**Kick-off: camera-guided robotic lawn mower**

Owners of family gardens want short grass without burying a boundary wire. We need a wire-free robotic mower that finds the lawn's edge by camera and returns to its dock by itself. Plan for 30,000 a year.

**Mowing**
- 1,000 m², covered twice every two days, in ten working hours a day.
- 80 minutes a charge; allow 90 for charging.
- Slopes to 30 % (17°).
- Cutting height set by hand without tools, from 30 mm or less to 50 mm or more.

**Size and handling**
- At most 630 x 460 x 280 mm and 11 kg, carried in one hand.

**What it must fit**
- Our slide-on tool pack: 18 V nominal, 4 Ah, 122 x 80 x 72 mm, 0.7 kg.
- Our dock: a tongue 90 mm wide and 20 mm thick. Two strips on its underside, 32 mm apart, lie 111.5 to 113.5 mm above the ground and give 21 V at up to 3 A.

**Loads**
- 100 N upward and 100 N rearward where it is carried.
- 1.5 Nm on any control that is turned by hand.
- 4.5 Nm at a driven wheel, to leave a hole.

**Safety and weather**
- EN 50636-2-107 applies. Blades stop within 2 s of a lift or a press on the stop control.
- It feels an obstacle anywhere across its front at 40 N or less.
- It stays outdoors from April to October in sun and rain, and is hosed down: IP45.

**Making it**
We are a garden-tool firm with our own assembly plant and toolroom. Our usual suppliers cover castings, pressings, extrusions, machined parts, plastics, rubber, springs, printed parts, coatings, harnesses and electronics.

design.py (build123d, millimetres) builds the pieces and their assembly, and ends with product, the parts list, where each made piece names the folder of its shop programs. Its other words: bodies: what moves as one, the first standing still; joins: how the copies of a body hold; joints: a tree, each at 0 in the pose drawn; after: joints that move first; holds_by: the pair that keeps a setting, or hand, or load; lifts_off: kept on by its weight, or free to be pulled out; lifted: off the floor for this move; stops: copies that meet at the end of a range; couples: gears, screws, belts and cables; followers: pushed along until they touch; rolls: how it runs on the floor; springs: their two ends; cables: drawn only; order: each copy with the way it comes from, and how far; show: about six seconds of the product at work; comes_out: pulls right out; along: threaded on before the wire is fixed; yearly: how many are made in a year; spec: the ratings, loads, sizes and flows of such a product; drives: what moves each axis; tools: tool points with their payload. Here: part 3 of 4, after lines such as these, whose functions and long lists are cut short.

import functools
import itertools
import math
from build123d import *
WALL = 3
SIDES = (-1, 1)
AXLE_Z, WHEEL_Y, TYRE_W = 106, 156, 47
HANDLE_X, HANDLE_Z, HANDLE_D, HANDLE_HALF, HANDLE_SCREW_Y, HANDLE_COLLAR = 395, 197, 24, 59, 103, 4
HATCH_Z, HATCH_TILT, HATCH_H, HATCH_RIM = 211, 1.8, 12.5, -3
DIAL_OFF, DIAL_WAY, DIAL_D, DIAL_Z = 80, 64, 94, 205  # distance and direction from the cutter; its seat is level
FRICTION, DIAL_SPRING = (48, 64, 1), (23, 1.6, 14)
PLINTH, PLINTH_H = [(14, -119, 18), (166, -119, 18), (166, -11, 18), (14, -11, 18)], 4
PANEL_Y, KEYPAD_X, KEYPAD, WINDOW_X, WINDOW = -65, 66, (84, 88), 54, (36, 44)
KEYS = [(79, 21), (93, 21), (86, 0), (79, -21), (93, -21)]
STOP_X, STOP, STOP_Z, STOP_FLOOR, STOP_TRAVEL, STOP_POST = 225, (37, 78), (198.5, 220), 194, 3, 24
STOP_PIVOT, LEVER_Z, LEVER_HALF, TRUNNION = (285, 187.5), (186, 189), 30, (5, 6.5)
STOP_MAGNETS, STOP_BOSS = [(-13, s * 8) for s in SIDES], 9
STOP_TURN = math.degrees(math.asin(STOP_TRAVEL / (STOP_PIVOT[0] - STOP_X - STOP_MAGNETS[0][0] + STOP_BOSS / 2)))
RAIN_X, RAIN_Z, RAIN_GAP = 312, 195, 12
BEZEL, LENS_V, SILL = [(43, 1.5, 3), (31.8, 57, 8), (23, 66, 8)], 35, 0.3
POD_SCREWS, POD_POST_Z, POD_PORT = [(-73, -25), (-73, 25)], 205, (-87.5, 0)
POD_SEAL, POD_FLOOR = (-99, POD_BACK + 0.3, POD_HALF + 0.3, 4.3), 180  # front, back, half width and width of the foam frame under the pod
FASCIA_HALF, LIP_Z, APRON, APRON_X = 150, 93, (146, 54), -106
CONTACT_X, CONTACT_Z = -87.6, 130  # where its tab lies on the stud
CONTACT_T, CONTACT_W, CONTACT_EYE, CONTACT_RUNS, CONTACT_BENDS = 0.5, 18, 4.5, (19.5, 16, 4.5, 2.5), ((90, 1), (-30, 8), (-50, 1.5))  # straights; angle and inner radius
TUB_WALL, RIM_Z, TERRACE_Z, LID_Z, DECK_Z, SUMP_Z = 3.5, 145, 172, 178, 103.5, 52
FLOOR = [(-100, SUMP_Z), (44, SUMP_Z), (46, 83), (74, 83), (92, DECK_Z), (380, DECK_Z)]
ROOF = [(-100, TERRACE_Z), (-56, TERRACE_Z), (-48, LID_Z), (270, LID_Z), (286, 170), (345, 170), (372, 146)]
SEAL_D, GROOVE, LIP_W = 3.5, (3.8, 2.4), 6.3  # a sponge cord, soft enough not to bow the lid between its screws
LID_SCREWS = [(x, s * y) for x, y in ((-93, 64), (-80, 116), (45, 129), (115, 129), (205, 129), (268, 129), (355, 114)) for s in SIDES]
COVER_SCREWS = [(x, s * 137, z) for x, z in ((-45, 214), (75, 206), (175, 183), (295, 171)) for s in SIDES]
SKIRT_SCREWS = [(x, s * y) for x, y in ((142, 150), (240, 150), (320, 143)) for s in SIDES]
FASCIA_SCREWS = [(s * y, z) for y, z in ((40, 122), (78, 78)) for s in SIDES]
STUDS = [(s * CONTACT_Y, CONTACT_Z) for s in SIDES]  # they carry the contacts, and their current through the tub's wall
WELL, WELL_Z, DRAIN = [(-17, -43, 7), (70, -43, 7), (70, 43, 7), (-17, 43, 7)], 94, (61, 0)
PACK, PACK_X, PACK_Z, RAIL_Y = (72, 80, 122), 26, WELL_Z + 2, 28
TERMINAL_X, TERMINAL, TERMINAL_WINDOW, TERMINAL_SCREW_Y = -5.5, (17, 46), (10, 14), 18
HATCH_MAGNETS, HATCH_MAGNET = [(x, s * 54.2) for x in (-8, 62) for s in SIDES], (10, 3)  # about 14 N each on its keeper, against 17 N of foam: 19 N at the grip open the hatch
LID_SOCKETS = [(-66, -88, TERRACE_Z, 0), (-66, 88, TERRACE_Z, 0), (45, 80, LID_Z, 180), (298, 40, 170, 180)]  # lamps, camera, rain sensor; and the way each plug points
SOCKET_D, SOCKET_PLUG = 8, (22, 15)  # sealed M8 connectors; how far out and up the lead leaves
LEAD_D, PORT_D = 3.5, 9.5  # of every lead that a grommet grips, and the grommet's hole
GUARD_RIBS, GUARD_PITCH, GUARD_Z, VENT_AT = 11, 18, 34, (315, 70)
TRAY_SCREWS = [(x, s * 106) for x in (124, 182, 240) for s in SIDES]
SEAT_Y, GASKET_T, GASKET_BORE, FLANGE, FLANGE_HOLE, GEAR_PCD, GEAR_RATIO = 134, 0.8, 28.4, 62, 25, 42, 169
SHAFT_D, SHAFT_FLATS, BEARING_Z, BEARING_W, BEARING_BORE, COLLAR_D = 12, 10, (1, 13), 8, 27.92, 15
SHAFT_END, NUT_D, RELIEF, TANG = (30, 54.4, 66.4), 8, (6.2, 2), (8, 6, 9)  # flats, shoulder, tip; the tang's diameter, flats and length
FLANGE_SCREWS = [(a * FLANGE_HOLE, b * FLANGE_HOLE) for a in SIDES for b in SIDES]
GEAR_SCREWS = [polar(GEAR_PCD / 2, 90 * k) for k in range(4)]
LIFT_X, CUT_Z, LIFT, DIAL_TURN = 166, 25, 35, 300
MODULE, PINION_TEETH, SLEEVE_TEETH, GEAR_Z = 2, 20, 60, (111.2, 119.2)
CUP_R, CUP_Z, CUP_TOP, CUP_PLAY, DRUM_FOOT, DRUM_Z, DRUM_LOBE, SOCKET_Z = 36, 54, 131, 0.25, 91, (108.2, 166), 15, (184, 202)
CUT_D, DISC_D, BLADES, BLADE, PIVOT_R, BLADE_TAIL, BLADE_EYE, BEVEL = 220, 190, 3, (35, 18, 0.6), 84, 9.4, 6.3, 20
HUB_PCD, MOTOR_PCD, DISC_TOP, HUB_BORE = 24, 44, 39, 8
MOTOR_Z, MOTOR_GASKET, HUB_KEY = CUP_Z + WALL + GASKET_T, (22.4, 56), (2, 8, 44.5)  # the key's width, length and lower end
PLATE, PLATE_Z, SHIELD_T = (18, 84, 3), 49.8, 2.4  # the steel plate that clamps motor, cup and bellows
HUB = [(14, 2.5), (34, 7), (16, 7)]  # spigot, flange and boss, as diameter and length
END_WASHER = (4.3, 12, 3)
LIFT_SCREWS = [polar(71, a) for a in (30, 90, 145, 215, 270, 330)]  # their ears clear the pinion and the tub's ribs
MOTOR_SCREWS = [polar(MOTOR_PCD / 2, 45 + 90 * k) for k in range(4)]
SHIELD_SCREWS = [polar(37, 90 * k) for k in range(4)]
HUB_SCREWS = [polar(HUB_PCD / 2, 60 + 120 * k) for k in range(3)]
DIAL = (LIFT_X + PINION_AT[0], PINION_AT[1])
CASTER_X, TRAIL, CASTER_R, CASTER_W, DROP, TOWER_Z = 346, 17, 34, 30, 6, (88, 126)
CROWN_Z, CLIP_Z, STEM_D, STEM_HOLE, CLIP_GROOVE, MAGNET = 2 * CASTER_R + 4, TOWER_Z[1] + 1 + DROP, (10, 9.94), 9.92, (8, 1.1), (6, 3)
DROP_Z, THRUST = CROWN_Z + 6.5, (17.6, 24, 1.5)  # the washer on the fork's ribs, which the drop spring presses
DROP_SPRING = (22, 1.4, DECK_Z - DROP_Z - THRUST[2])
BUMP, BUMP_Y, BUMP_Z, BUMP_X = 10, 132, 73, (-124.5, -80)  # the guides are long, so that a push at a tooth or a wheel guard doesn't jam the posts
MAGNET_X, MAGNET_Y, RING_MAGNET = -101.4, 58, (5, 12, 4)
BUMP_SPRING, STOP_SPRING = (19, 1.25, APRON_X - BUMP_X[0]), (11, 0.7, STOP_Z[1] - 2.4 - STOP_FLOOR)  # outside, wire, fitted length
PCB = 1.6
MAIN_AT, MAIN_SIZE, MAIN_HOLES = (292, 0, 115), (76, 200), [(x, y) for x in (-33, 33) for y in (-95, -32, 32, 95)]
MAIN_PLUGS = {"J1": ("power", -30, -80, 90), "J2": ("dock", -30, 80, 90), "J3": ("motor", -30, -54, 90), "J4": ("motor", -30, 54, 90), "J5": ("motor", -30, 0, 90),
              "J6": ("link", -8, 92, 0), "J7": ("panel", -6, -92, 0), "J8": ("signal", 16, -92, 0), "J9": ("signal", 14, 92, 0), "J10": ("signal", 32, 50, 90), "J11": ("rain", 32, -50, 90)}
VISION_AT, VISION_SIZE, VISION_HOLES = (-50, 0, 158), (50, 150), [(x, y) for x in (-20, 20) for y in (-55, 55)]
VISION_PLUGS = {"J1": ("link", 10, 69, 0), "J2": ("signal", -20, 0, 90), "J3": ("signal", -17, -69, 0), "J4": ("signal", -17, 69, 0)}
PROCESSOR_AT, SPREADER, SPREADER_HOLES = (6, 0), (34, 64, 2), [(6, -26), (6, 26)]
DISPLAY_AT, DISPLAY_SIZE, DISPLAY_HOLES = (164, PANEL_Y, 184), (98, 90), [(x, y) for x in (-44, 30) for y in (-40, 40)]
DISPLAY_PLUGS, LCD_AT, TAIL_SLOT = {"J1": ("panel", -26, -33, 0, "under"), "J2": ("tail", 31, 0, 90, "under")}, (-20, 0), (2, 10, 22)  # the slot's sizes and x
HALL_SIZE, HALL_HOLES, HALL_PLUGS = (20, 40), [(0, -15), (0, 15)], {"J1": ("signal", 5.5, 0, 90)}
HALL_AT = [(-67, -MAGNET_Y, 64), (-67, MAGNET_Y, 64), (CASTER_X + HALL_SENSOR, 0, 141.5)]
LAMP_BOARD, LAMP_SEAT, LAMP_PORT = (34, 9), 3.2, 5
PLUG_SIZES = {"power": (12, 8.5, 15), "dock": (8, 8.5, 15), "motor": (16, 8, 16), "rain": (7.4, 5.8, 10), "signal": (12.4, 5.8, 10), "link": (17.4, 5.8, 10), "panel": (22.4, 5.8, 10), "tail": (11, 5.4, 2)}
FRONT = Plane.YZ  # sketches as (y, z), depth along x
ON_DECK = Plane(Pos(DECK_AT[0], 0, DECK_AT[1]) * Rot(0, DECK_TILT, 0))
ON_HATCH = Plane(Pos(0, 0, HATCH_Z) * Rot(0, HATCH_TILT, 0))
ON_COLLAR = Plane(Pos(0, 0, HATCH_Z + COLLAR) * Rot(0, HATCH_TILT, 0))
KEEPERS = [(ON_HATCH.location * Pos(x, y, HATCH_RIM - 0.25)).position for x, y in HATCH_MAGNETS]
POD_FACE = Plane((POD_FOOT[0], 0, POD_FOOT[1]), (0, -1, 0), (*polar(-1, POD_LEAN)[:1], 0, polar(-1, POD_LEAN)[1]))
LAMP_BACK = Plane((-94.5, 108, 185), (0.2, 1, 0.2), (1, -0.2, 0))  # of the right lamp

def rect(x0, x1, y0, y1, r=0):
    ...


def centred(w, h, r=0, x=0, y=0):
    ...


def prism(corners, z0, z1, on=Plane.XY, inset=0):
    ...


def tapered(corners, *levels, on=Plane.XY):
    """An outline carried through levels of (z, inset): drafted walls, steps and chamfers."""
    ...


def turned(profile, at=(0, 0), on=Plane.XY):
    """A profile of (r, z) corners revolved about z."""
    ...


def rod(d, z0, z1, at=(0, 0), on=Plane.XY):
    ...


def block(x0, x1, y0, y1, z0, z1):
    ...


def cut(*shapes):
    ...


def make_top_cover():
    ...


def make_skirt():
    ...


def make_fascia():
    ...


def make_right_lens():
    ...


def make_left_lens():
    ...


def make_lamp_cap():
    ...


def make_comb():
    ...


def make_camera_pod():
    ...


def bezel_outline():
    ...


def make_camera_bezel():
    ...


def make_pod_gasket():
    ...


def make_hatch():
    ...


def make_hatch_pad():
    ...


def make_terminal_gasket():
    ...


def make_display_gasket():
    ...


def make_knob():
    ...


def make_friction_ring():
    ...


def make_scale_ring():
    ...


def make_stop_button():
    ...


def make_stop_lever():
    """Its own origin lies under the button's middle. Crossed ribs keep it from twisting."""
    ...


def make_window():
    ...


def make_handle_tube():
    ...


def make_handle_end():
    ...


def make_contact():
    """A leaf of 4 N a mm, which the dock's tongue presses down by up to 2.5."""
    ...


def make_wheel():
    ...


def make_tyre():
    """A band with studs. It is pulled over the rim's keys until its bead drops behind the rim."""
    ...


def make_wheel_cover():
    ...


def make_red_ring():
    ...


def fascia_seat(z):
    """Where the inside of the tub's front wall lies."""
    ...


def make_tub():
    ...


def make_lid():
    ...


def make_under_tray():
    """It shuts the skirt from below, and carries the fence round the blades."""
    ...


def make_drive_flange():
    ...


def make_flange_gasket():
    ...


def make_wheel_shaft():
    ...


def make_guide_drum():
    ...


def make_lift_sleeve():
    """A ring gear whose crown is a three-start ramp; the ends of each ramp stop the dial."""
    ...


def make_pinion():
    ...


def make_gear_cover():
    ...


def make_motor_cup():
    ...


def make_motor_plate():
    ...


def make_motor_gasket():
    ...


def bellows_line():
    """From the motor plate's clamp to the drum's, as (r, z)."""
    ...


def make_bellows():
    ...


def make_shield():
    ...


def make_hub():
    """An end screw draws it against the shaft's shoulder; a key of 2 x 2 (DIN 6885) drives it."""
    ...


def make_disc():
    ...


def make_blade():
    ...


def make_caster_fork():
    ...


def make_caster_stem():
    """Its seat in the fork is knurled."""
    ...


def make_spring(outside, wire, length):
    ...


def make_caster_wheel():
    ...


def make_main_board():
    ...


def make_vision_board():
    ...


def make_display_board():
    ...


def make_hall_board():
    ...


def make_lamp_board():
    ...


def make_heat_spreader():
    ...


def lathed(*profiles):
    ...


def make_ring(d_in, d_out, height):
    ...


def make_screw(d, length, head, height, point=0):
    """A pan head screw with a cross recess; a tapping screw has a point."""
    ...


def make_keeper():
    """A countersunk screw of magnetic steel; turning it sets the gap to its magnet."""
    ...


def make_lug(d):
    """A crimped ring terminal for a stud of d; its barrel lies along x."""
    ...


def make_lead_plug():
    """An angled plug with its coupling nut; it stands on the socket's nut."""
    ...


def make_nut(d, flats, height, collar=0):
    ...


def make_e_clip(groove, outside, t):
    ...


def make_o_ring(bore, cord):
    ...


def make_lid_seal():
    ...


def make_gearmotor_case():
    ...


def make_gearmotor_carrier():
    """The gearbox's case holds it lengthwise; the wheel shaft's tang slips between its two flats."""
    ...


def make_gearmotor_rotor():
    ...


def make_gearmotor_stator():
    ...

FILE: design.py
def make_blade_motor_case():
    z = MOTOR_Z
    with BuildPart() as case:
        add(turned([(7, z - 2.8), (10.9, z - 2.8), (10.9, z), (28.5, z), (28.5, z + 54), (26, z + 56), (0, z + 56), (0, z + 53), (11, z + 53), (11, z + 46), (26.5, z + 46), (26.5, z + 9), (11, z + 9), (11, z + 1), (7, z + 1)]))
        cut(*[rod(4, z, z + 8, p) for p in MOTOR_SCREWS])
    return case.part


def hub_key(depth=0):
    width, length, z = HUB_KEY
    return prism(centred(width, length, width / 2 - 0.01, 0, z + length / 2), HUB_BORE / 2 - 1.2, HUB_BORE / 2 + 0.8 + depth, FRONT)

def make_hub_key():
    with BuildPart() as key:
        add(hub_key())
    return key.part


def make_blade_motor_rotor():
    z, r, end, shoulder = MOTOR_Z, HUB_BORE / 2 - 0.01, DISC_TOP - 1.5, DISC_TOP + HUB[1][1] + HUB[2][1]
    with BuildPart() as rotor:
        add(turned([(2, end), (r - 0.5, end), (r, end + 0.5), (r, shoulder), (5, shoulder), (5, z + 7), (6.5, z + 7), (6.5, z + 13), (14, z + 13), (14, z + 42), (6.5, z + 42), (6.5, z + 46),
                    (5, z + 46), (5, z + 52.5), (0, z + 52.5), (0, end + 7.5), (2, end + 7.5)]))
        cut(hub_key(1))
    return rotor.part


def make_battery():
    x, y, z = PACK
    with BuildPart() as pack:
        add(tapered(centred(x, y, 7), (0, 2), (2, 0), (z - 4, 0), (z, 4)))
        cut(block(-x / 2 - 1, 16 - x / 2, -24, 24, -1, 9.5), *[block(-x / 2 + 2, 12 - x / 2, v - 0.5, v + 0.5, 9, 21) for v in (-9, -3, 3, 9)])
        for s in SIDES:
            cut(block(-x / 2 - 1, 7.3 - x / 2, s * (RAIL_Y - 0.3), s * (RAIL_Y + 4.3), -1, 66), block(2.7 - x / 2, 7.3 - x / 2, s * (RAIL_Y - 4.3), s * RAIL_Y, -1, 66),
                block(-16, 16, s * (y / 2 - 4), s * y, z - 22, z - 8))
    return pack.part


def make_terminal_block():
    with BuildPart() as terminals:
        add([prism(centred(*TERMINAL), 0, 3), prism(centred(TERMINAL[0], 26), 0, 9), *[block(-2, 7, v - 0.4, v + 0.4, 8, 20) for v in (-9, -3, 3, 9)]])
        cut(*[rod(3.2, 0, 3, (0, s * TERMINAL_SCREW_Y)) for s in SIDES])
    return terminals.part


def make_camera():
    with BuildPart() as camera:
        add([prism(centred(30, 22, 2), -10.6, -9), turned([(0, -9), (7, -9), (7, -3), (6, -3), (6, 1.2), (4, 1.2), (3.5, 0.5), (0, 1.6)]), block(-6, 6, -10, -5, -14, -10)])
        cut(*[rod(2.4, -11, -9, (s * 12, 0)) for s in SIDES])
    return camera.part


def make_camera_glass():
    with BuildPart() as glass:
        add(prism(bezel_outline(), 2, 3, inset=8.1))
    return glass.part


def make_keypad():
    with BuildPart() as keypad:
        add(prism(centred(*KEYPAD, 12, KEYPAD_X), 0, 1))
        add([turned([(0, 0.5), (6, 0.5), (6, 1), (5, 1.5), (0, 1.6)], p) for p in KEYS])
        cut(prism(centred(WINDOW[0] + 0.2, WINDOW[1] + 0.2, 2, WINDOW_X), 0, 1))
    return keypad.part


def make_lcd():
    with BuildPart() as lcd:
        add([block(-19, 19, -25, 25, 12, 17), *[block(s * 17 - 1.3, s * 17 + 1.3, -10, 10, 0, 12) for s in SIDES]])
    return lcd.part


def make_plug(kind):
    """A keyed header with its plug."""
    length, width, height = PLUG_SIZES[kind]
    with BuildPart() as plug:
        add([prism(centred(length, width), 0, 0.6 * height), prism(centred(length - 1.4, width - 1.6), 0, height), block(-1.5, 1.5, 0, width / 2, 0, height - 1)])
    return plug.part


def make_lamp_grommet():
    """It grips the lead, and its inner flange bears on the lamp board."""
    neck, lip, flange = LAMP_PORT / 2 + 0.3, LEAD_D / 2 - 0.2, LAMP_SEAT - PCB + 0.3
    return lathed([(lip, 0), (2.3, 0.3), (2.3, flange), (3.6, flange), (3.6, 0), (neck, 0), (neck, -1), (4, -1), (4, -2.5), (lip, -2.5)])


def make_grommet():
    r, lip, t = PORT_D / 2 + 0.45, LEAD_D / 2 - 0.2, TUB_WALL
    return lathed([(lip, 1.5), (6.5, 1.5), (6.5, 0), (r, 0), (r, -t), (r + 0.5, -t), (r - 0.8, -t - 1.8), (2.2, -t - 1.8), (2.2, -0.5), (lip, 0)])


def make_processor():
    with BuildPart() as chip:
        Box(19, 19, 1.8, align=(Align.CENTER, Align.CENTER, Align.MIN))
    return chip.part


def aimed(at, way):
    """Places a part with its z along way."""
    return Plane(at, z_dir=way).location


def plug_place(board, plug):
    _, x, y, turn, *under = plug
    return board * Pos(x, y, 0 if under else PCB) * Rot(180 * bool(under), 0, turn)


# Places that the assembly and the cables share
UP, DOWN, AHEAD, ASTERN = (0, 0, 1), (0, 0, -1), (-1, 0, 0), (1, 0, 0)
WHEELS = [Rot(0, 0, turn) * Pos(0, -WHEEL_Y, AXLE_Z) * Rot(90, 0, 0) for turn in (0, 180)]
DRIVES = [wheel * Pos(0, 0, SEAT_Y + GASKET_T - WHEEL_Y) for wheel in WHEELS]
GEARMOTORS = [drive * Pos(0, 0, -GASKET_T) for drive in DRIVES]
CUTTER, CASTER = Pos(LIFT_X, 0, 0), Pos(CASTER_X, 0, 0)
DIAL_CLIP = Pos(*DIAL, DIAL_Z - WALL - DIAL_SPRING[2])
AXLE_PIN = CASTER * aimed((TRAIL, -20.8, CASTER_R), (0, 1, 0))
PIVOTS = [CUTTER * Rot(0, 0, 360 * k / BLADES) * Pos(PIVOT_R, 0, CUT_Z) for k in range(BLADES)]
HANDLE_ENDS = [Pos(HANDLE_X, s * HANDLE_HALF, HANDLE_Z) * Rot(-90 * s, 0, 0) for s in SIDES]
MAIN, VISION, DISPLAY, HALLS = Pos(*MAIN_AT), Pos(*VISION_AT) * Rot(0, 180, 0), Pos(*DISPLAY_AT), [Pos(*at) * Rot(0, 0, 180 * (at[0] > 0)) for at in HALL_AT]
LAMPS = [Plane((LAMP_BACK.origin.X, s * LAMP_BACK.origin.Y, LAMP_BACK.origin.Z), (0.2 * s, 1, 0.2 * s), (-1, 0.2 * s, 0)).location * Pos(0, 0, LAMP_SEAT - PCB) for s in SIDES]
LAMP_CAPS = [LAMPS[0] * Pos(0, 0, PCB - LAMP_SEAT - 1) * Rot(0, 0, 180), LAMP_BACK.location]
SOCKETS = [Pos(x, y, z) * Rot(0, 0, turn) for x, y, z, turn in LID_SOCKETS]
STUD_NUTS = [fascia_seat(CONTACT_Z) + 0.8 + k * 4 for k in range(2)]  # the lug lies between them
DOCK_LUGS = [Plane((STUD_NUTS[0] + 3.2, y, z), DOWN, ASTERN).location for y, z in STUDS]
RAIN_LUGS = [Plane((RAIN_X, s * RAIN_GAP / 2, RAIN_Z - WALL), AHEAD, DOWN).location for s in SIDES]
BOARDS = [(MAIN, MAIN_PLUGS), (VISION, VISION_PLUGS), (DISPLAY, DISPLAY_PLUGS), *[(hall, HALL_PLUGS) for hall in HALLS]]


if __name__ == "__main__":
    tap_large, tap_long, tap_small, tap_thick = make_screw(3.9, 13, 7.4, 3.2, 1), make_screw(3.9, 16, 7.4, 3.2, 1), make_screw(2.9, 9.5, 5.5, 2.4, 1), make_screw(4.8, 16, 9.1, 4, 1)
    m3_screw, m3_nut, wide_washer, magnet = make_screw(3, 10, 5.6, 2.4), make_nut(3, 5.5, 2.4), make_ring(5.3, 15, 1.2), lathed(rect(0, 3, 0, 3))
    wheel, tyre, wheel_cover, red_ring, wheel_shaft, drive_flange = make_wheel(), make_tyre(), make_wheel_cover(), make_red_ring(), make_wheel_shaft(), make_drive_flange()
    contact, handle_end, blade, hall_board, lamp_board = make_contact(), make_handle_end(), make_blade(), make_hall_board(), make_lamp_board()
    m4_nut, sealing_washer = make_nut(4, 7, 3.2), make_ring(3.9, 9, 1)
    lead_socket = lathed([(0, 8), (SOCKET_D / 2, 8), (SOCKET_D / 2, -TUB_WALL), (6, -TUB_WALL), (6, -TUB_WALL - 2.5), (4, -TUB_WALL - 2.5), (3.5, -12), (0, -12)])
    blade_screw = lathed([(0, -2.5), (4.5, -2.5), (5.5, -1), (5.5, 0), (3, 0), (3, 1), (2, 1), (2, 6.5), (0, 6.5)])
    caster_bush = lathed([(5.02, 1), (8, 1), (8, 0), (6, 0), (6, -8), (5.02, -8)])
    caster_axle = lathed([(0, -2), (6, -2), (6, 0), (4, 0), (4, 42), (3, 42), (3, 42.75), (4, 42.75), (4, 45), (0, 45)])
    plug = {kind: make_plug(kind) for kind in PLUG_SIZES}
    sockets = {kind: [plug_place(board, p) for board, plugs in BOARDS for p in plugs.values() if p[0] == kind] for kind in PLUG_SIZES}
    assembly = Compound(children=[
        Location() * make_tub(),  # Tub-1
        Location() * make_lid(),  # Lid-1
        Pos(0, 0, RIM_Z - GROOVE[1] / 2) * make_lid_seal(),  # Lid seal-1
        *[Pos(x, y, RIM_Z + WALL) * tap_large for x, y in LID_SCREWS],  # Lid screw
        *[place * lead_socket for place in SOCKETS],  # Lead socket
        *[place * make_nut(SOCKET_D, 10, 2.5) for place in SOCKETS],  # Socket nut
        *[place * make_lead_plug() for place in SOCKETS],  # Lead plug
        Pos(*DRAIN, FLOOR[2][1] + TUB_WALL - 1) * make_ring(7.8, 18, 6),  # Drain seal-1
        Location() * make_skirt(),  # Skirt-1
        *[aimed((x, y, RIM_Z - WALL), DOWN) * tap_large for x, y in SKIRT_SCREWS],  # Skirt screw
        Location() * make_under_tray(),  # Under tray-1
        *[aimed((x, y, DECK_Z - WALL), DOWN) * tap_large for x, y in TRAY_SCREWS],  # Tray screw
        Pos(*VENT_AT, ROOF[4][1]) * lathed([(0, 3), (6, 3), (6, 0), (2.65, 0), (2.65, -TUB_WALL), (3.2, -TUB_WALL), (2.2, -5.3), (0, -5.3)]),  # Vent-1
        Location() * make_fascia(),  # Fascia-1
        *[aimed((fascia_seat(z), y, z), ASTERN) * sealing_washer for y, z in FASCIA_SCREWS],  # Sealing washer
        *[aimed((fascia_seat(z) + 0.8, y, z), ASTERN) * tap_large for y, z in FASCIA_SCREWS],  # Fascia screw
        Location() * make_left_lens(),  # Left lens-1
        Location() * make_right_lens(),  # Right lens-1
        *[place * lamp_board for place in LAMPS],  # Lamp board
        *[place * make_lamp_cap() for place in LAMP_CAPS],  # Lamp cap
        *[place * Pos(0, 0, PCB - LAMP_SEAT) * make_lamp_grommet() for place in LAMPS],  # Lamp grommet
        *[Pos(CONTACT_X - CONTACT_T, y, z + CONTACT_EYE) * contact for y, z in STUDS],  # Charging contact
        *[aimed((CONTACT_X - CONTACT_T, y, z), AHEAD) * make_screw(4, 20, 8, 3.1) for y, z in STUDS],  # Contact screw
        *[aimed((x, y, z), ASTERN) * m4_nut for x in (CONTACT_X, *STUD_NUTS) for y, z in STUDS],  # Contact nut
        *[aimed((x, y, z), ASTERN) * make_ring(4, 9, 1) for x in (CONTACT_X + 3.1, STUD_NUTS[0] - 0.9) for y, z in STUDS],  # Stud seal
        *[place * make_lug(4) for place in DOCK_LUGS],  # Dock lug
        Location() * make_comb(),  # Comb-1
        *[aimed((BUMP_X[0], s * BUMP_Y, BUMP_Z), ASTERN) * make_spring(*BUMP_SPRING) for s in SIDES],  # Bumper spring
        *[aimed((BUMP_X[1], s * BUMP_Y, BUMP_Z), ASTERN) * wide_washer for s in SIDES],  # Bumper washer
        *[aimed((BUMP_X[1] + 1.2, s * BUMP_Y, BUMP_Z), ASTERN) * tap_thick for s in SIDES],  # Bumper screw
        *[aimed((MAGNET_X, s * MAGNET_Y, BUMP_Z), ASTERN) * make_ring(*RING_MAGNET) for s in SIDES],  # Bumper magnet
        *[aimed((MAGNET_X + RING_MAGNET[2], s * MAGNET_Y, BUMP_Z), ASTERN) * tap_thick for s in SIDES],  # Magnet screw
        Location() * make_camera_pod(),  # Camera pod-1
        Pos(0, 0, POD_FLOOR - 0.5) * make_pod_gasket(),  # Pod gasket-1
        Pos(*POD_PORT, POD_FLOOR) * make_grommet(),  # Grommet-1
        POD_FACE.location * make_camera_bezel(),  # Camera bezel-1
        POD_FACE.location * make_camera_glass(),  # Camera glass-1
        POD_FACE.location * Pos(0, LENS_V, 0) * make_camera(),  # Camera-1
        *[POD_FACE.location * aimed((s * 12, LENS_V, -10.6), DOWN) * make_screw(2.2, 6.5, 4.2, 1.8, 1) for s in SIDES],  # Camera screw
        *[aimed((x, y, POD_POST_Z - 2.4), DOWN) * tap_small for x, y in POD_SCREWS],  # Pod screw
        ON_HATCH.location * make_hatch(),  # Hatch-1
        ON_COLLAR.location * make_hatch_pad(),  # Hatch pad-1
        *[ON_HATCH.location * Pos(x, y, HATCH_RIM) * lathed(rect(0, HATCH_MAGNET[0] / 2, 0, HATCH_MAGNET[1])) for x, y in HATCH_MAGNETS],  # Hatch magnet
        *[Pos(p) * make_keeper() for p in KEEPERS],  # Hatch keeper
        Pos(PACK_X, 0, PACK_Z) * make_battery(),  # Battery-1
        Pos(TERMINAL_X, 0, PACK_Z - 0.9) * make_terminal_gasket(),  # Terminal gasket-1
        Pos(TERMINAL_X, 0, PACK_Z) * make_terminal_block(),  # Terminal block-1
        *[Pos(TERMINAL_X, s * TERMINAL_SCREW_Y, PACK_Z + 3) * tap_small for s in SIDES],  # Terminal screw
        Pos(*DIAL) * make_knob(),  # Knob-1
        Pos(*DIAL, DIAL_Z - FRICTION[2] + 0.1) * make_friction_ring(),  # Friction ring-1
        DIAL_CLIP * make_spring(*DIAL_SPRING),  # Dial spring-1
        DIAL_CLIP * lathed([(14, 0), (10, 0), (8.01, -1.5), (8.3, -1.8), (10.1, -0.4), (14, -0.4)]),  # Dial clip-1
        Pos(*DIAL, DIAL_Z - 0.6) * make_scale_ring(),  # Scale ring-1
        Pos(*DIAL, LID_Z + 2.3) * make_o_ring(13, 2.5),  # Dial seal-1
        ON_DECK.location * Pos(0, PANEL_Y, PLINTH_H - 0.6) * make_keypad(),  # Keypad-1
        ON_DECK.location * Pos(WINDOW_X, PANEL_Y, PLINTH_H - 0.6) * make_window(),  # Window-1
        Pos(STOP_X, PANEL_Y, 0) * make_stop_button(),  # Stop button-1
        *[Pos(STOP_X, PANEL_Y + s * STOP_POST, STOP_FLOOR) * make_spring(*STOP_SPRING) for s in SIDES],  # Stop spring
        Pos(STOP_X, PANEL_Y, 0) * make_stop_lever(),  # Stop lever-1
        *[aimed((STOP_X, PANEL_Y + s * STOP_POST, LEVER_Z[0]), DOWN) * tap_large for s in SIDES],  # Stop screw
        *[Pos(STOP_X + x, PANEL_Y + y, STOP_FLOOR + STOP_TRAVEL) * magnet for x, y in STOP_MAGNETS],  # Stop magnet
        *[Pos(RAIN_X, s * RAIN_GAP / 2, RAIN_Z) * make_ring(3.2, 9, 0.8) for s in SIDES],  # Rain washer
        *[Pos(RAIN_X, s * RAIN_GAP / 2, RAIN_Z + 0.8) * m3_screw for s in SIDES],  # Rain electrode
        *[place * make_lug(3) for place in RAIN_LUGS],  # Rain lug
        *[place * Pos(0, 0, 0.8) * m3_nut for place in RAIN_LUGS],  # Rain nut
        Pos(HANDLE_X, 0, HANDLE_Z) * Rot(90, 0, 0) * make_handle_tube(),  # Handle tube-1
        *[place * handle_end for place in HANDLE_ENDS],  # Handle end
        *[aimed((HANDLE_X, s * HANDLE_SCREW_Y, HANDLE_Z - 1.5), DOWN) * make_screw(4, 12, 7.6, 3.3, 1) for s in SIDES],  # Handle screw
        *[place * wheel for place in WHEELS],  # Wheel
        *[place * tyre for place in WHEELS],  # Tyre
        *[place * wheel_cover for place in WHEELS],  # Wheel cover
        *[place * Pos(0, 0, 45.2) * red_ring for place in WHEELS],  # Red ring
        *[place * Pos(0, 0, SHAFT_END[1]) * make_ring(8.4, 16, 1.6) for place in DRIVES],  # Wheel washer
        *[place * Pos(0, 0, SHAFT_END[1] + 1.6) * make_nut(8, 13, 6.8, 2.4) for place in DRIVES],  # Wheel nut
        *[place * wheel_shaft for place in DRIVES],  # Wheel shaft
        *[place * drive_flange for place in DRIVES],  # Drive flange
        *[place * Pos(0, 0, -0.9) * make_flange_gasket() for place in DRIVES],  # Flange gasket
        *[place * Pos(x, y, 3.5) * tap_long for place in DRIVES for x, y in FLANGE_SCREWS],  # Flange screw
        *[place * Pos(0, 0, z) * make_ring(12, 17.1, 8) for place in DRIVES for z in BEARING_Z],  # Wheel bearing inner
        *[place * Pos(0, 0, z) * make_ring(17.2, 28, 8) for place in DRIVES for z in BEARING_Z],  # Wheel bearing outer
        *[place * Pos(0, 0, 23) * lathed([(12, 0), (12, 5), (6, 5), (6, 2), (7.5, 2), (7.5, 3.5), (10.5, 3.5), (10.5, 0)]) for place in DRIVES],  # Shaft seal
        *[place * make_gearmotor_case() for place in GEARMOTORS],  # Gearmotor case
        *[place * make_gearmotor_stator() for place in GEARMOTORS],  # Gearmotor stator
        *[place * make_gearmotor_rotor() for place in GEARMOTORS],  # Gearmotor rotor
        *[place * make_gearmotor_carrier() for place in GEARMOTORS],  # Gearmotor carrier
        *[place * Pos(x, y, 3.5) * m3_screw for place in DRIVES for x, y in GEAR_SCREWS],  # Gearmotor screw
        CUTTER * make_guide_drum(),  # Guide drum-1
        CUTTER * make_lift_sleeve(),  # Lift sleeve-1
        Pos(*DIAL) * make_pinion(),  # Pinion-1
        CUTTER * make_gear_cover(),  # Gear cover-1
        *[CUTTER * Pos(x, y, GEAR_Z[0] + 2.5) * tap_long for x, y in LIFT_SCREWS],  # Lift screw
        CUTTER * make_bellows(),  # Bellows-1
        CUTTER * make_motor_cup(),  # Motor cup-1
        CUTTER * Pos(0, 0, PLATE_Z) * make_motor_plate(),  # Motor plate-1
        CUTTER * make_shield(),  # Shield-1
        *[CUTTER * aimed((x, y, PLATE_Z - SHIELD_T), DOWN) * make_ring(4.3, 9, 0.8) for x, y in SHIELD_SCREWS],  # Shield washer
        *[CUTTER * aimed((x, y, PLATE_Z - SHIELD_T - 0.8), DOWN) * make_screw(4, 6, 8, 3.1) for x, y in SHIELD_SCREWS],  # Shield screw
        *[CUTTER * aimed((x, y, PLATE_Z), DOWN) * make_screw(4, 14, 8, 3.1) for x, y in MOTOR_SCREWS],  # Motor screw
        CUTTER * Pos(0, 0, MOTOR_Z - 0.9) * make_motor_gasket(),  # Motor gasket-1
        CUTTER * make_blade_motor_case(),  # Blade motor case-1
        CUTTER * Pos(0, 0, MOTOR_Z + 12) * make_ring(29, 53, 31),  # Blade motor stator-1
        CUTTER * make_blade_motor_rotor(),  # Blade motor rotor-1
        *[CUTTER * Pos(0, 0, MOTOR_Z + z) * make_ring(10.04, 22, 6) for z in (1, 46)],  # Blade motor bearing
        CUTTER * make_hub(),  # Hub-1
        CUTTER * make_hub_key(),  # Hub key-1
        CUTTER * aimed((0, 0, DISC_TOP - HUB[0][1]), DOWN) * make_ring(*END_WASHER),  # Hub washer-1
        CUTTER * aimed((0, 0, DISC_TOP - HUB[0][1] - END_WASHER[2]), DOWN) * make_screw(4, 10, 8, 3.1),  # Hub screw-1
        CUTTER * make_disc(),  # Disc-1
        *[CUTTER * aimed((x, y, DISC_TOP - WALL), DOWN) * make_screw(4, 10, 8, 3.1) for x, y in HUB_SCREWS],  # Disc screw
        *[place * aimed((0, 0, 1), DOWN) * lathed(rect(2, 2.5, -6, 0)) for place in PIVOTS],  # Blade insert
        *[place * blade for place in PIVOTS],  # Blade
        *[place * blade_screw for place in PIVOTS],  # Blade screw
        CASTER * make_caster_fork(),  # Caster fork-1
        CASTER * make_caster_stem(),  # Caster stem-1
        CASTER * Pos(0, 0, DROP_Z) * make_ring(*THRUST),  # Thrust washer-1
        CASTER * Pos(0, 0, DROP_Z + THRUST[2]) * make_spring(*DROP_SPRING),  # Drop spring-1
        *[CASTER * aimed((0, 0, z), way) * caster_bush for z, way in zip(TOWER_Z, (DOWN, UP))],  # Caster bush
        CASTER * Pos(0, 0, CLIP_Z) * make_e_clip(8, 16, 1),  # Stem clip-1
        CASTER * Pos(0, 0, CLIP_Z + 2) * magnet,  # Stem magnet-1
        CASTER * Pos(0, 0, TOWER_Z[1] - 8) * lathed([(8.6, 0), (9.8, 0), (9.8, 21.8, 1), (0, 21.8), (0, 20.8), (8.6, 20.8)]),  # Stem cap-1
        CASTER * aimed((TRAIL, 0, CASTER_R), (0, 1, 0)) * make_caster_wheel(),  # Caster wheel-1
        AXLE_PIN * caster_axle,  # Caster axle-1
        AXLE_PIN * Pos(0, 0, 42) * make_e_clip(6, 12, 0.7),  # Axle clip-1
        MAIN * make_main_board(),  # Main board-1
        *[MAIN * Pos(x, y, PCB) * tap_small for x, y in MAIN_HOLES],  # Main board screw
        VISION * make_vision_board(),  # Vision board-1
        *[VISION * Pos(x, y, PCB) * tap_small for x, y in VISION_HOLES],  # Vision board screw
        VISION * Pos(*PROCESSOR_AT, PCB) * make_processor(),  # Processor-1
        VISION * Pos(*PROCESSOR_AT, PCB + 1.65) * lathed(rect(0, 9, 0, 1.5)),  # Thermal pad-1
        VISION * Pos(*PROCESSOR_AT, PCB + 3) * make_heat_spreader(),  # Heat spreader-1
        *[VISION * Pos(x, y, PCB) * make_ring(3.2, 6, 3) for x, y in SPREADER_HOLES],  # Spreader spacer
        *[VISION * Pos(x, y, PCB + 5) * m3_screw for x, y in SPREADER_HOLES],  # Spreader screw
        *[VISION * aimed((x, y, 0), DOWN) * m3_nut for x, y in SPREADER_HOLES],  # Spreader nut
        Pos(0, 0, LID_Z) * make_display_gasket(),  # Display gasket-1
        DISPLAY * make_display_board(),  # Display board-1
        *[DISPLAY * aimed((x, y, 0), DOWN) * tap_small for x, y in DISPLAY_HOLES],  # Display board screw
        DISPLAY * Pos(*LCD_AT, PCB) * make_lcd(),  # LCD-1
        *[place * hall_board for place in HALLS],  # Hall board
        *[place * Pos(x, y, PCB) * tap_small for place in HALLS for x, y in HALL_HOLES],  # Hall board screw
        *[place * plug["power"] for place in sockets["power"]],  # Power plug
        *[place * plug["motor"] for place in sockets["motor"]],  # Motor plug
        *[place * plug["signal"] for place in sockets["signal"]],  # Signal plug
        *[place * plug["rain"] for place in sockets["rain"]],  # Rain plug
        *[place * plug["panel"] for place in sockets["panel"]],  # Panel plug
        *[place * plug["dock"] for place in sockets["dock"]],  # Dock plug
        *[place * plug["link"] for place in sockets["link"]],  # Link plug
        *[place * plug["tail"] for place in sockets["tail"]],  # Tail plug
        Location() * make_top_cover(),  # Top cover-1
        *[aimed((x, y, z - WALL), DOWN) * tap_large for x, y, z in COVER_SCREWS],  # Cover screw
    ])


# ---------------------------------------------------------------- The product

def made(material, finish, *names, **words):
    return {name: {"folder": name.lower().replace(" ", "_"), "material": material, "finish": finish, **words} for name in names}


def bought(what, *names, **words):
    return {name: {"bought": what, **words} for name in names}


def copies(name, first, last=None):
    """copies("Screw", 4) names four screws, copies("Screw", 5, 8) the next four."""
    return [f"{name}-{k}" for k in (range(first, last + 1) if last else range(1, first + 1))]


def thread(d, pitch, start, end, male=False):
    return {"male": male, "d": d, "pitch": pitch, "from": list(start), "to": list(end)}


BLACK, GRAPHITE, RED, STEEL = "#1c1c1e plastic", "#303033 plastic", "#b5182b plastic", "stainless steel"
GEARMOTOR = "brushless planetary gearbox motor 36 mm, 18 V 15 W, 169:1, 4.5 Nm, with Hall sensors"
BLADE_MOTOR = "brushless motor 57 mm, 18 V 65 W, 3100 rpm, with Hall sensors, two 6900-2RS bearings, a lip seal, and an 8 shaft end with shoulder, keyway and M4 centre hole"
pieces = {
    **made("ASA", GRAPHITE, "Top cover", "Skirt", "Fascia", "Hatch", "Handle end", "Wheel cover"),
    **made("ASA", BLACK, "Camera pod", "Camera bezel", "Knob"),
    **made("ASA", RED, "Stop button", "Red ring"),
    **made("ASA", "#b9bbbd plastic", "Scale ring"),
    **made("PC", "#eceef0 plastic", "Left lens", "Right lens"),
    **made("PC", "clear", "Window"),
    **made("PC", "white plastic", "Lamp cap"),
    **made("PP", GRAPHITE, "Comb"),
    **made("PP", BLACK, "Shield", "Caster wheel"),
    **made("PP-GF30", BLACK, "Tub", "Lid", "Under tray", "Wheel", "Guide drum", "Gear cover", "Motor cup"),
    **made("PA6-GF30", BLACK, "Disc", "Caster fork", "Stop lever"),
    **made("PBT-GF30", BLACK, "Drive flange"),  # it takes up no water, so the bearings stay tight
    **made("acetal (POM)", "white plastic", "Lift sleeve"),
    **made("PA6", "white plastic", "Pinion"),
    **made("TPE", "#29292b rubber", "Tyre"),
    **made("rubber EPDM", "black rubber", "Bellows", "Flange gasket", "Motor gasket", "Terminal gasket", "Friction ring"),
    **made("foam", "black foam", "Hatch pad", "Display gasket", "Pod gasket"),
    **made("aluminium 6063-T6", "aluminium", "Handle tube"),
    **made("aluminium 6061-T6", "aluminium", "Hub", threads=[thread(4, 0.7, (*p, DISC_TOP), (*p, DISC_TOP + HUB[1][1])) for p in HUB_SCREWS]),
    **made("stainless steel 430", STEEL, "Motor plate", threads=[thread(4, 0.7, (*p, 0), (*p, PLATE[2])) for p in SHIELD_SCREWS]),
    **made("aluminium 5052-H32", "aluminium", "Heat spreader"),
    **made("stainless steel 303", STEEL, "Caster stem"),
    **made("stainless steel 303", STEEL, "Wheel shaft", threads=[thread(8, 1.25, (0, 0, SHAFT_END[2]), (0, 0, SHAFT_END[1] + 2), True)]),
    **made("stainless steel 420", STEEL, "Blade"),
    **made("stainless steel 304", STEEL, "Bumper spring", "Stop spring", "Dial spring", "Drop spring"),
    **made("phosphor bronze", "nickel", "Charging contact", flexible=True),
    **made("FR4", "green", "Main board", "Vision board", "Display board", "Hall board"),
    **made("FR4", "white", "Lamp board"),
    **bought("TAPPING 3.9x13", "Lid screw", "Cover screw", "Skirt screw", "Tray screw", "Fascia screw", "Stop screw", finish=STEEL),
    **bought("TAPPING 4x12", "Handle screw", finish=STEEL),
    **bought("TAPPING 4.8x16", "Bumper screw", "Magnet screw", finish=STEEL),
    **bought("TAPPING 3.9x16", "Flange screw", "Lift screw", finish=STEEL),
    **bought("TAPPING 2.9x9.5", "Pod screw", "Terminal screw", "Main board screw", "Vision board screw", "Display board screw", "Hall board screw", finish=STEEL),
    **bought("TAPPING 2.2x6.5", "Camera screw", finish=STEEL),
    # The metric screws come with a locking patch.
    **bought("ISO7045 M3x10", "Rain electrode", "Gearmotor screw", "Spreader screw", finish=STEEL),
    **bought("ISO7045 M4x14", "Motor screw", finish=STEEL),
    **bought("ISO7045 M4x10", "Disc screw", "Hub screw", finish=STEEL),
    **bought("ISO7045 M4x6", "Shield screw", finish=STEEL),
    **bought("ISO7045 M4x20", "Contact screw", finish=STEEL),
    **bought("ISO4032 M4", "Contact nut", finish=STEEL),
    **bought("ISO7089 M4", "Shield washer", finish=STEEL),
    **bought("parallel key DIN 6885 A 2 x 2 x 8", "Hub key", material="stainless steel 304", finish=STEEL),
    **bought("countersunk screw for plastics 5 x 16, magnetic stainless steel", "Hatch keeper", material="stainless steel 420", finish=STEEL, threads=[thread(5, -2.2, (0, 0, -2.3), (0, 0, -16), True)]),
    **bought("ISO4032 M3", "Rain nut", "Spreader nut", finish=STEEL),
    **bought("ISO7040 M8", "Wheel nut", finish=STEEL),
    **bought("ISO7089 M8", "Wheel washer", finish=STEEL),
    **bought("wide washer DIN 9021 M5", "Bumper washer", material="stainless steel 304", finish=STEEL),
    **bought("thick shaft end washer 4.3 x 12 x 3", "Hub washer", material="stainless steel 304", finish=STEEL),
    **bought("wide washer DIN 9021 M3", "Rain washer", material="stainless steel 304", finish=STEEL),
    **bought("EPDM sealing washer 3.9 x 9 x 1", "Sealing washer", material="rubber EPDM", finish="black rubber"),
    **bought("EPDM sealing washer 4 x 9 x 1", "Stud seal", material="rubber EPDM", finish="black rubber"),
    **bought("closed-cell EPDM foam washer 7.8 x 18 x 6", "Drain seal", material="foam", finish="black foam"),
    **bought("thrust washer 17.6 x 24 x 1.5", "Thrust washer", material="acetal (POM)", finish="grey plastic"),
    **bought("crimp ring terminal M4", "Dock lug", material="copper", finish="tin"),
    **bought("crimp ring terminal M3", "Rain lug", material="copper", finish="tin"),
    **bought("spacer 3.2 x 6 x 3", "Spreader spacer", material="PA6", finish="white plastic"),
    **bought("MAGNET 6x3", "Stop magnet", "Stem magnet"),
    **bought("MAGNET 10x3", "Hatch magnet"),
    **bought("neodymium ring magnet 12 x 5 x 4", "Bumper magnet", material="steel", finish="nickel"),
    **bought("push-on retaining clip for a 16 shaft", "Dial clip", material="stainless steel 304", finish=STEEL),
    **bought("EPDM end cap 17 x 21", "Stem cap", material="rubber EPDM", finish="black rubber"),
    **bought("INSERT M4x6", "Blade insert"),
    **bought("DIN6799 8", "Stem clip", finish=STEEL),
    **bought("DIN6799 6", "Axle clip", finish=STEEL),
    **bought("ball bearing 6001-2RS, 12 x 28 x 8", "Wheel bearing inner", "Wheel bearing outer", material="steel", finish="steel"),
    **bought("ORING 13x2.5", "Dial seal"),
    **bought("closed-cell EPDM foam cord 3.5, joined to a ring", "Lid seal", material="foam", finish="black foam"),
    **bought("radial shaft seal 12 x 24 x 5, NBR", "Shaft seal", material="rubber NBR", finish="black rubber"),
    **bought("EPDM sealing grommet for a 5 hole and a 3.5 cable", "Lamp grommet", material="rubber EPDM", finish="black rubber"),
    **bought("EPDM sealing grommet for a 9.5 hole and a 3.5 cable", "Grommet", material="rubber EPDM", finish="black rubber"),
    **bought("flanged plain bush 10 x 12 x 9", "Caster bush", material="acetal (POM)", finish="grey plastic"),
    **bought("clevis pin 8 x 45 with clip groove", "Caster axle", material="stainless steel 304", finish=STEEL),
    **bought("mower blade shoulder screw M4 with locking patch", "Blade screw", material="stainless steel 304", finish=STEEL, threads=[thread(4, 0.7, (0, 0, 1), (0, 0, 6.5), True)]),

    **bought(GEARMOTOR, "Gearmotor case", material="steel", finish="zinc steel", grams=235, threads=[thread(3, 0.5, (*p, 0), (*p, -7)) for p in GEAR_SCREWS]),
    **bought(GEARMOTOR, "Gearmotor stator", material="copper", finish="copper", grams=125),
    **bought(GEARMOTOR, "Gearmotor rotor", material="steel", finish="steel", grams=50),
    **bought(GEARMOTOR, "Gearmotor carrier", material="steel", finish="steel", grams=120),
    **bought(BLADE_MOTOR, "Blade motor case", material="aluminium", finish="aluminium", grams=170, threads=[thread(4, 0.7, (*p, MOTOR_Z), (*p, MOTOR_Z + 8)) for p in MOTOR_SCREWS]),
    **bought(BLADE_MOTOR, "Blade motor stator", material="copper", finish="copper", grams=330),
    **bought(BLADE_MOTOR, "Blade motor rotor", material="steel", finish="steel", grams=160, threads=[thread(4, 0.7, (0, 0, DISC_TOP - 1.5), (0, 0, DISC_TOP + 6))]),
    **bought(BLADE_MOTOR, "Blade motor bearing", material="steel", finish="steel", grams=10),
    **bought("slide-on lithium-ion battery pack 20 V 4 Ah, 5S2P, with protection, balancing and thermistor", "Battery", material="ABS", finish=BLACK, grams=700),
    **bought("potted blade terminal block for 20 V slide-on packs, 20 A", "Terminal block", material="PA6", finish=BLACK, grams=15),
    **bought("USB camera module 2 MP, 5 V 1 W, M12 lens", "Camera", material="PC", finish=BLACK, grams=14),
    **bought("coated cover glass 1 mm, cut to size", "Camera glass", material="glass", finish="clear"),
    **bought("self-adhesive membrane keypad, five keys of which one is the power key, with flat tail", "Keypad", material="PET", finish=BLACK, grams=8),
    **bought("graphic LCD module 128 x 64, 3.3 V, I2C, on pin headers", "LCD", material="glass", finish="#9a9f9c plastic", grams=18),
    **bought("vision processor with stacked memory, BGA 19 x 19, 1.8 W", "Processor", material="PC", finish=BLACK, grams=2),
    **bought("push-in pressure vent with ePTFE membrane, for a 5 hole", "Vent", material="TPE", finish="grey rubber"),
    **bought("self-adhesive thermal pad 18 x 1.5", "Thermal pad", material="silicone", finish="grey rubber"),
    # Each header is drawn in one piece with its plug; only the header is soldered
    **bought("JST VH header and plug, 3 ways, 10 A", "Power plug", material="PA6", finish="white plastic", grams=2),
    **bought("Molex Micro-Fit header and plug, 8 ways, 8.5 A", "Motor plug", material="PA6", finish=BLACK, grams=3),
    **bought("JST XH header and plug, 2 ways, 3 A", "Rain plug", material="PA6", finish="white plastic", grams=0.6),
    **bought("JST XH header and plug, 4 ways, 3 A", "Signal plug", material="PA6", finish="white plastic", grams=1),
    **bought("JST XH header and plug, 6 ways, 3 A", "Link plug", material="PA6", finish="white plastic", grams=1),
    **bought("JST XH header and plug, 8 ways, 3 A", "Panel plug", material="PA6", finish="white plastic", grams=1),
    **bought("JST VH header and plug, 2 ways, 10 A", "Dock plug", material="PA6", finish="white plastic", grams=2),
    **bought("ZIF socket for a flat tail, 6 ways at 1 mm", "Tail plug", material="PA6", finish="white plastic", grams=0.3),
    **bought("M8 panel socket, 4 ways, IP67, rear mounted, with O-ring and lead", "Lead socket", material="PA6", finish=BLACK, grams=5, threads=[thread(SOCKET_D, 1, (0, 0, 8), (0, 0, -1), True)]),
    **bought("panel nut M8 x 1", "Socket nut", material="brass", finish="nickel", threads=[thread(SOCKET_D, 1, (0, 0, 0), (0, 0, 2.5))]),
    **bought("M8 angled plug, 4 ways, IP67, moulded on its lead", "Lead plug", material="PA6", finish=BLACK, grams=7, threads=[thread(SOCKET_D, 1, (0, 0, 3), (0, 0, 8.5))]),
}


def cable(d, finish, start, way_in, points, end, way_out, bodies=("frame",)):
    """A lead from start through points to end; its first points ride on the bodies named."""
    path = [Vector(p) for p in (start, *points, end)]
    ways = [way_in, *[tuple(((c - b).normalized() + (b - a).normalized()).normalized()) for a, b, c in zip(path, path[1:], path[2:])], way_out]
    return {"d": d, "finish": finish, "through": [[bodies[min(k, len(bodies) - 1)], list(p), list(way)] for k, (p, way) in enumerate(zip(path, ways))]}


def plug_top(board, plugs, name):
    return (plug_place(board, plugs[name]) * Pos(0, 0, PLUG_SIZES[plugs[name][0]][2])).position


def lead_end(k):
    """Where and how a lead runs into the plug on the lid's socket k."""
    reach, height = SOCKET_PLUG
    return (SOCKETS[k] * Pos(reach, 0, height)).position, tuple(-Plane(SOCKETS[k]).x_dir)


def socket_tail(k):
    return (SOCKETS[k] * Pos(0, 0, -12)).position


def to_main(d, finish, start, way, points, name, bodies=("frame",)):
    return cable(d, finish, start, way, points, plug_top(MAIN, MAIN_PLUGS, name), DOWN, bodies)


def put(names, way=UP, travel=150):
    return {"put": [names] if isinstance(names, str) else names, "from": list(way), "travel": travel}


def group(name, first, *steps):
    return {"group": name, "steps": [{"put": [first] if isinstance(first, str) else first}, *steps]}


def drive_steps(k, out):
    back, bearings = (0, -out[1], 0), [[f"Wheel bearing {ring}-{2 * k - n}" for ring in ("inner", "outer")] for n in (1, 0)]
    return [group(f"spindle {k}", f"Wheel shaft-{k}", put(bearings[0], back, 30), put(bearings[1], out, 70)),
            group(f"drive {k}", f"Drive flange-{k}", put(f"@spindle {k}", back, 90), put(f"Shaft seal-{k}", out, 60), put(f"Flange gasket-{k}", back, 30),
                  put([f"Gearmotor {part}-{k}" for part in ("case", "stator", "rotor", "carrier")], back, 30), put(copies("Gearmotor screw", 4 * k - 3, 4 * k), out, 40)),
            put(f"@drive {k}", out, 120), put(copies("Flange screw", 4 * k - 3, 4 * k), out, 40)]


def wheel_steps(k, out):
    return [group(f"wheel {k}", f"Wheel-{k}", put(f"Tyre-{k}", out, 55)), put(f"@wheel {k}", out, 70), put(f"Wheel washer-{k}", out, 30), put(f"Wheel nut-{k}", out, 30),
            put(f"Wheel cover-{k}", out, 40), put(f"Red ring-{k}", out, 10)]


LEFT, RIGHT, POD_WAY = (0, -1, 0), (0, 1, 0), tuple(POD_FACE.z_dir)
TAIL_AT = DISPLAY_AT[0] + TAIL_SLOT[2]
POD_IN, DECK_UP, HATCH_UP = tuple(-POD_FACE.z_dir), tuple(ON_DECK.z_dir), tuple(ON_HATCH.z_dir)
joins = [["Left lens-1", "Fascia-1", "glue"], ["Right lens-1", "Fascia-1", "glue"], ["Lamp board-1", "Left lens-1", "glue"], ["Lamp board-2", "Right lens-1", "glue"],
         ["Lamp cap-1", "Left lens-1", "glue"], ["Lamp cap-2", "Right lens-1", "glue"],
         ["Camera bezel-1", "Camera pod-1", "glue"], ["Camera glass-1", "Camera bezel-1", "glue"], ["Hatch pad-1", "Lid-1", "press"], ["Vent-1", "Lid-1", "snap"], ["Thermal pad-1", "Processor-1", "glue"],
         *[[name, "Top cover-1", "glue"] for name in ("Keypad-1", "Window-1", "Scale ring-1", "Friction ring-1", "Display gasket-1", "Pod gasket-1")],
         ["Dial clip-1", "Knob-1", "clamp"], ["Stem cap-1", "Tub-1", "press"], ["Caster stem-1", "Caster fork-1", "press"], ["Stem magnet-1", "Caster stem-1", "glue"],
         *[[name, "Stop button-1", "glue"] for name in copies("Stop magnet", 2)], ["LCD-1", "Display board-1", "solder"], ["Processor-1", "Vision board-1", "solder"],
         *[[name, "Hatch-1", "glue"] for name in copies("Hatch magnet", len(HATCH_MAGNETS))],
         *[[name, "Disc-1", "press"] for name in copies("Blade insert", BLADES)],  # knurled and melted in
         *[[f"Wheel bearing inner-{k}", f"Wheel shaft-{(k + 1) // 2}", "press"] for k in range(1, 5)],
         *[[f"Wheel bearing outer-{k}", f"Drive flange-{(k + 1) // 2}", "press"] for k in range(1, 5)]]
for k in (1, 2):
    joins += [[f"Tyre-{k}", f"Wheel-{k}", "snap"], [f"Wheel cover-{k}", f"Wheel-{k}", "snap"], [f"Red ring-{k}", f"Wheel cover-{k}", "glue"], [f"Shaft seal-{k}", f"Drive flange-{k}", "press"],
              [f"Handle end-{k}", "Handle tube-1", "glue"], [f"Caster bush-{k}", "Tub-1", "press"], [f"Lamp grommet-{k}", f"Lamp cap-{k}", "press"]]
plugs_of, counts = {}, dict.fromkeys(PLUG_SIZES, 0)
for board_name, (_, plugs) in zip(("Main board-1", "Vision board-1", "Display board-1", *copies("Hall board", 3)), BOARDS):
    for kind, *_ in plugs.values():
        counts[kind] += 1
        plugs_of.setdefault(board_name, []).append(f"{kind.title()} plug-{counts[kind]}")
joins += [[name, board_name, "solder"] for board_name, names in plugs_of.items() for name in names]

bodies = {"frame": [], "dial": ["Knob-1", "Dial clip-1", "Pinion-1"], "sleeve": ["Lift sleeve-1"],
          "cutter": ["Motor cup-1", "Motor gasket-1", "Motor plate-1", "Shield-1", "Blade motor case-1", "Blade motor stator-1", *copies("Blade motor bearing", 2), *copies("Motor screw", 4),
                     *copies("Shield washer", 4), *copies("Shield screw", 4)],
          "disc": ["Blade motor rotor-1", "Hub-1", "Hub key-1", "Hub washer-1", "Hub screw-1", "Disc-1", *copies("Disc screw", 3), *copies("Blade insert", BLADES), *copies("Blade screw", BLADES)],
          **{f"blade {k}": [f"Blade-{k}"] for k in range(1, BLADES + 1)},
          "caster": ["Caster fork-1", "Caster stem-1", "Thrust washer-1", "Stem clip-1", "Stem magnet-1", "Caster axle-1", "Axle clip-1"], "caster wheel": ["Caster wheel-1"],
          "bumper": ["Comb-1", *copies("Bumper washer", 2), *copies("Bumper screw", 2), *copies("Bumper magnet", 2), *copies("Magnet screw", 2)],
          "stop button": ["Stop button-1", "Stop lever-1", *copies("Stop magnet", 2), *copies("Stop screw", 2)],
          "hatch": ["Hatch-1", *copies("Hatch magnet", len(HATCH_MAGNETS))], "battery": ["Battery-1"]}
joints, couples, drives = [], [], []
for k, side, s in ((1, "left", -1), (2, "right", 1)):
    bodies[f"{side} wheel"] = [f"{name}-{k}" for name in ("Wheel", "Tyre", "Wheel cover", "Red ring", "Wheel shaft", "Wheel washer", "Wheel nut", "Gearmotor carrier")] + copies("Wheel bearing inner", 2 * k - 1, 2 * k)
    bodies[f"{side} rotor"] = [f"Gearmotor rotor-{k}"]
    joints += [{"name": f"{side} {part}", "type": "hinge", "on": "frame", "moves": f"{side} {part}", "at": [0, s * y, AXLE_Z], "axis": [0, -1, 0]} for part, y in (("wheel", SEAT_Y + 12), ("rotor", SEAT_Y - 40))]
    couples.append({"follows": f"{side} rotor", "drive": f"{side} wheel", "ratio": GEAR_RATIO, "between": [f"Gearmotor rotor-{k}", f"Gearmotor carrier-{k}"], "unit": True})
    drives.append({"joint": f"{side} wheel", "by": [f"Gearmotor stator-{k}", f"Gearmotor rotor-{k}"], "rated": 2.6, "peak": 4.5, "speed": 180})

product = {
    "name": "Wire-free robotic lawn mower",
    "yearly": 30000,
    "pieces": pieces,
    "bodies": bodies,
    "joins": joins,
    "joints": joints + [
        {"name": "dial", "type": "hinge", "on": "frame", "moves": "dial", "at": [*DIAL, LID_Z], "axis": [0, 0, -1], "range": [0, DIAL_TURN], "holds_by": ["Friction ring-1", "Knob-1"]},
        {"name": "sleeve", "type": "hinge", "on": "frame", "moves": "sleeve", "at": [LIFT_X, 0, GEAR_Z[0]], "axis": [0, 0, 1]},
        {"name": "lift", "type": "slide", "on": "frame", "moves": "cutter", "at": [LIFT_X, 0, DRUM_Z[0]], "axis": [0, 0, 1], "range": [0, LIFT]},
        {"name": "disc", "type": "hinge", "on": "cutter", "moves": "disc", "at": [LIFT_X, 0, CUP_Z], "axis": [0, 0, 1]},
        *[{"name": f"blade {k + 1}", "type": "hinge", "on": "disc", "moves": f"blade {k + 1}", "at": list(place.position), "axis": [0, 0, 1]} for k, place in enumerate(PIVOTS)],
        {"name": "caster", "type": "turn-slide", "on": "frame", "moves": "caster", "at": [CASTER_X, 0, DECK_Z], "axis": [0, 0, -1], "range": [0, DROP], "lifted": True},
        {"name": "caster roll", "type": "hinge", "on": "caster", "moves": "caster wheel", "at": [CASTER_X + TRAIL, 0, CASTER_R], "axis": [0, -1, 0]},
        {"name": "bumper", "type": "slide", "on": "frame", "moves": "bumper", "at": [APRON_X, 0, BUMP_Z], "axis": [1, 0, 0], "range": [0, BUMP]},
        {"name": "stop", "type": "hinge", "on": "frame", "moves": "stop button", "at": [STOP_PIVOT[0], PANEL_Y, STOP_PIVOT[1]], "axis": [0, -1, 0], "range": [0, STOP_TURN]},
        {"name": "hatch", "type": "slide", "on": "frame", "moves": "hatch", "at": [PACK_X, 0, HATCH_Z], "axis": list(HATCH_UP), "range": [0, 170], "comes_out": True},  # its magnets keep it shut
        {"name": "battery", "type": "slide", "on": "frame", "moves": "battery", "at": [PACK_X, 0, PACK_Z], "axis": [0, 0, 1], "range": [0, 130], "comes_out": True, "lifts_off": True, "after": {"hatch": 170}}],
    "stops": [{"joint": "dial", "at": at, "between": ["Lift sleeve-1", "Motor cup-1"]} for at in (0, DIAL_TURN)] + [
        {"joint": "caster.slide", "at": 0, "between": ["Caster fork-1", "Caster bush-1"]}, {"joint": "caster.slide", "at": DROP, "between": ["Stem clip-1", "Caster bush-2"]},
        {"joint": "bumper", "at": 0, "between": ["Bumper washer-1", "Fascia-1"]}, {"joint": "bumper", "at": BUMP, "between": ["Comb-1", "Fascia-1"]},
        {"joint": "stop", "at": 0, "between": ["Stop lever-1", "Top cover-1"]}, {"joint": "stop", "at": STOP_TURN, "between": ["Stop button-1", "Top cover-1"]},
        {"joint": "hatch", "at": 0, "between": ["Hatch-1", "Lid-1"]}, {"joint": "battery", "at": 0, "between": ["Battery-1", "Lid-1"]}],
    "couples": couples + [{"follows": "sleeve", "drive": "dial", "ratio": PINION_TEETH / SLEEVE_TEETH, "between": ["Lift sleeve-1", "Pinion-1"]}],
    "followers": [{"joint": "lift", "between": ["Motor cup-1", "Lift sleeve-1"], "toward": -1}],
    "springs": [{"copy": "Bellows-1", "from": ["frame", [LIFT_X, 0, bellows_line()[-1][1]]], "to": ["cutter", [LIFT_X, 0, bellows_line()[0][1]]]},
                {"copy": "Dial spring-1", "from": ["frame", [*DIAL, DIAL_Z - WALL]], "to": ["dial", list(DIAL_CLIP.position)]},
                {"copy": "Drop spring-1", "from": ["frame", [CASTER_X, 0, DECK_Z]], "to": ["caster", [CASTER_X, 0, DROP_Z + THRUST[2]]]}]
    + [{"copy": f"Bumper spring-{k}", "from": ["frame", [APRON_X, s * BUMP_Y, BUMP_Z]], "to": ["bumper", [BUMP_X[0], s * BUMP_Y, BUMP_Z]]} for k, s in enumerate(SIDES, 1)]
    + [{"copy": f"Stop spring-{k}", "from": ["frame", [STOP_X, PANEL_Y + s * STOP_POST, STOP_FLOOR]], "to": ["stop button", [STOP_X, PANEL_Y + s * STOP_POST, STOP_Z[1] - 2.4]]} for k, s in enumerate(SIDES, 1)],
    "drives": drives + [{"joint": "disc", "by": ["Blade motor stator-1", "Blade motor rotor-1"], "rated": 0.2, "peak": 0.28, "speed": 3100 * 6}],
    "tools": [{"on": "Disc-1", "at": [LIFT_X, 0, CUT_Z], "payload_kg": 0}],
    "rolls": {"along": [-1, 0, 0], "wheels": [["left wheel", "Tyre-1"], ["right wheel", "Tyre-2"], ["caster roll", "Caster wheel-1"]]},
    # Rails: pack, 18 V (21 V full), 3 A mean and 8 A peak, by main J1, a 10 A fuse and the main switch Q1 to the three drivers and the converters.
    #   The power key or the dock closes the switch; the controller holds it, and lets go on the key, after 20 idle minutes off the dock, or at 15 V.
    #   Dock, 21 V limited to 3 A, by the contacts, their studs, main J2, a fuse, the charge switch Q2, a blocking diode and a shunt to the pack.
    #   The controller senses the dock, and opens Q2 when the current has fallen to 0.2 A or the pack is outside 0 to 45 C.
    #   3.3 V 0.3 A from the main board's converter: controller, tilt sensor, stop circuit, Hall boards, motor Hall sensors, display board.
    #   5 V 1 A and 3.3 V 0.8 A from the vision board's converters, behind a 2 A fuse and enabled by main J6: camera, lamps, radio and processor.
    # Wheel motors (2.5 A peak, three phases and Hall sensors): main U3 and U4, by J3 and J4; U15 and U16 read their shunts at 1 V an ampere.
    # Blade motor (5 A peak): half bridges U5, U8 and U9, by J5. At 5 A the disc stops in 0.9 s.
    # The Hall sensors below are linear, and the controller's thresholds are learnt at the end of the line.
    # Bumper (2 mT out, 9 in): Hall boards 1 and 2, by main J8 and J9. Lift (30 mT standing, 6 lifted): both sensors of Hall board 3, by J10.
    #   Tilt, and a lift at the nose or a side: main U6, whose gyroscope sees the body swing up while a wheel's current falls to idle.
    # Stop button (8 mT up, 16 down): a sensor under each magnet on the display board, by main J7. The controller reads one, and brakes at 1.2 mm.
    #   The other, at 1.7 mm, and the second lift sensor clear latch U11 through comparator U10, with no program in the way; so do a broken lead and a reset of the controller.
    #   Gates U7, U12 and U13 then hold all bridges low: the shorted phases brake the wheels, and stop the disc in about a second.
    # Keypad: display J2. Rain electrodes: socket 4, main J11, whose two ways take no Hall board's lead. Lamps and camera: sockets 1 to 3, vision J3, J4 and J2. Vision board: main J6.
    # Each lead is made up on the bench, and is long enough to be plugged with the lid or the cover held 120 above its seat.
    #   The camera's lead brings its grommet, and its small end passes the grommet's hole.
    "cables": [
        to_main(5, "red rubber", (TERMINAL_X, 0, PACK_Z), DOWN, [(TERMINAL_X + 0.5, -3, 83), (0, -24, 69), (20, -60, 70), (33, -88, 84), (48, -100, 106), (90, -102, 122), (160, -102, 126), (226, -98, 148), (252, -85, 153)], "J1"),
        *[to_main(5, "blue rubber", (18, s * 62, AXLE_Z), ASTERN, [(52, s * 69, 112), (92, s * 84, 128), (140, s * 91, 134), (205, s * 91, 141), (240, s * 73, 157), (258, s * 58, 151)], name) for s, name in zip(SIDES, ("J3", "J4"))],
        to_main(5, "yellow rubber", (LIFT_X - 16, 0, MOTOR_Z + 56), UP, [(LIFT_X - 8, 0, 157), (LIFT_X + 18, 0, 170), (LIFT_X + 52, 0, 170), (254, 0, 157)], "J5", ("cutter", "frame")),
        *[to_main(2.5, finish, (lug * Pos(12, 0, 1.5)).position, DOWN, [(-66, y + 6, 108), (-44 - y / 8, 46 + y / 5, 118), (-20 - y / 10, 88 + y / 8, 132), (20, 102 + y / 10, 137), (205, 102 + y / 10, 142), (245, 94 + y / 10, 154), (259, 83 + y / 10, 147)], "J2")
          for lug, (y, _), finish in zip(DOCK_LUGS, STUDS, ("black rubber", "red rubber"))],
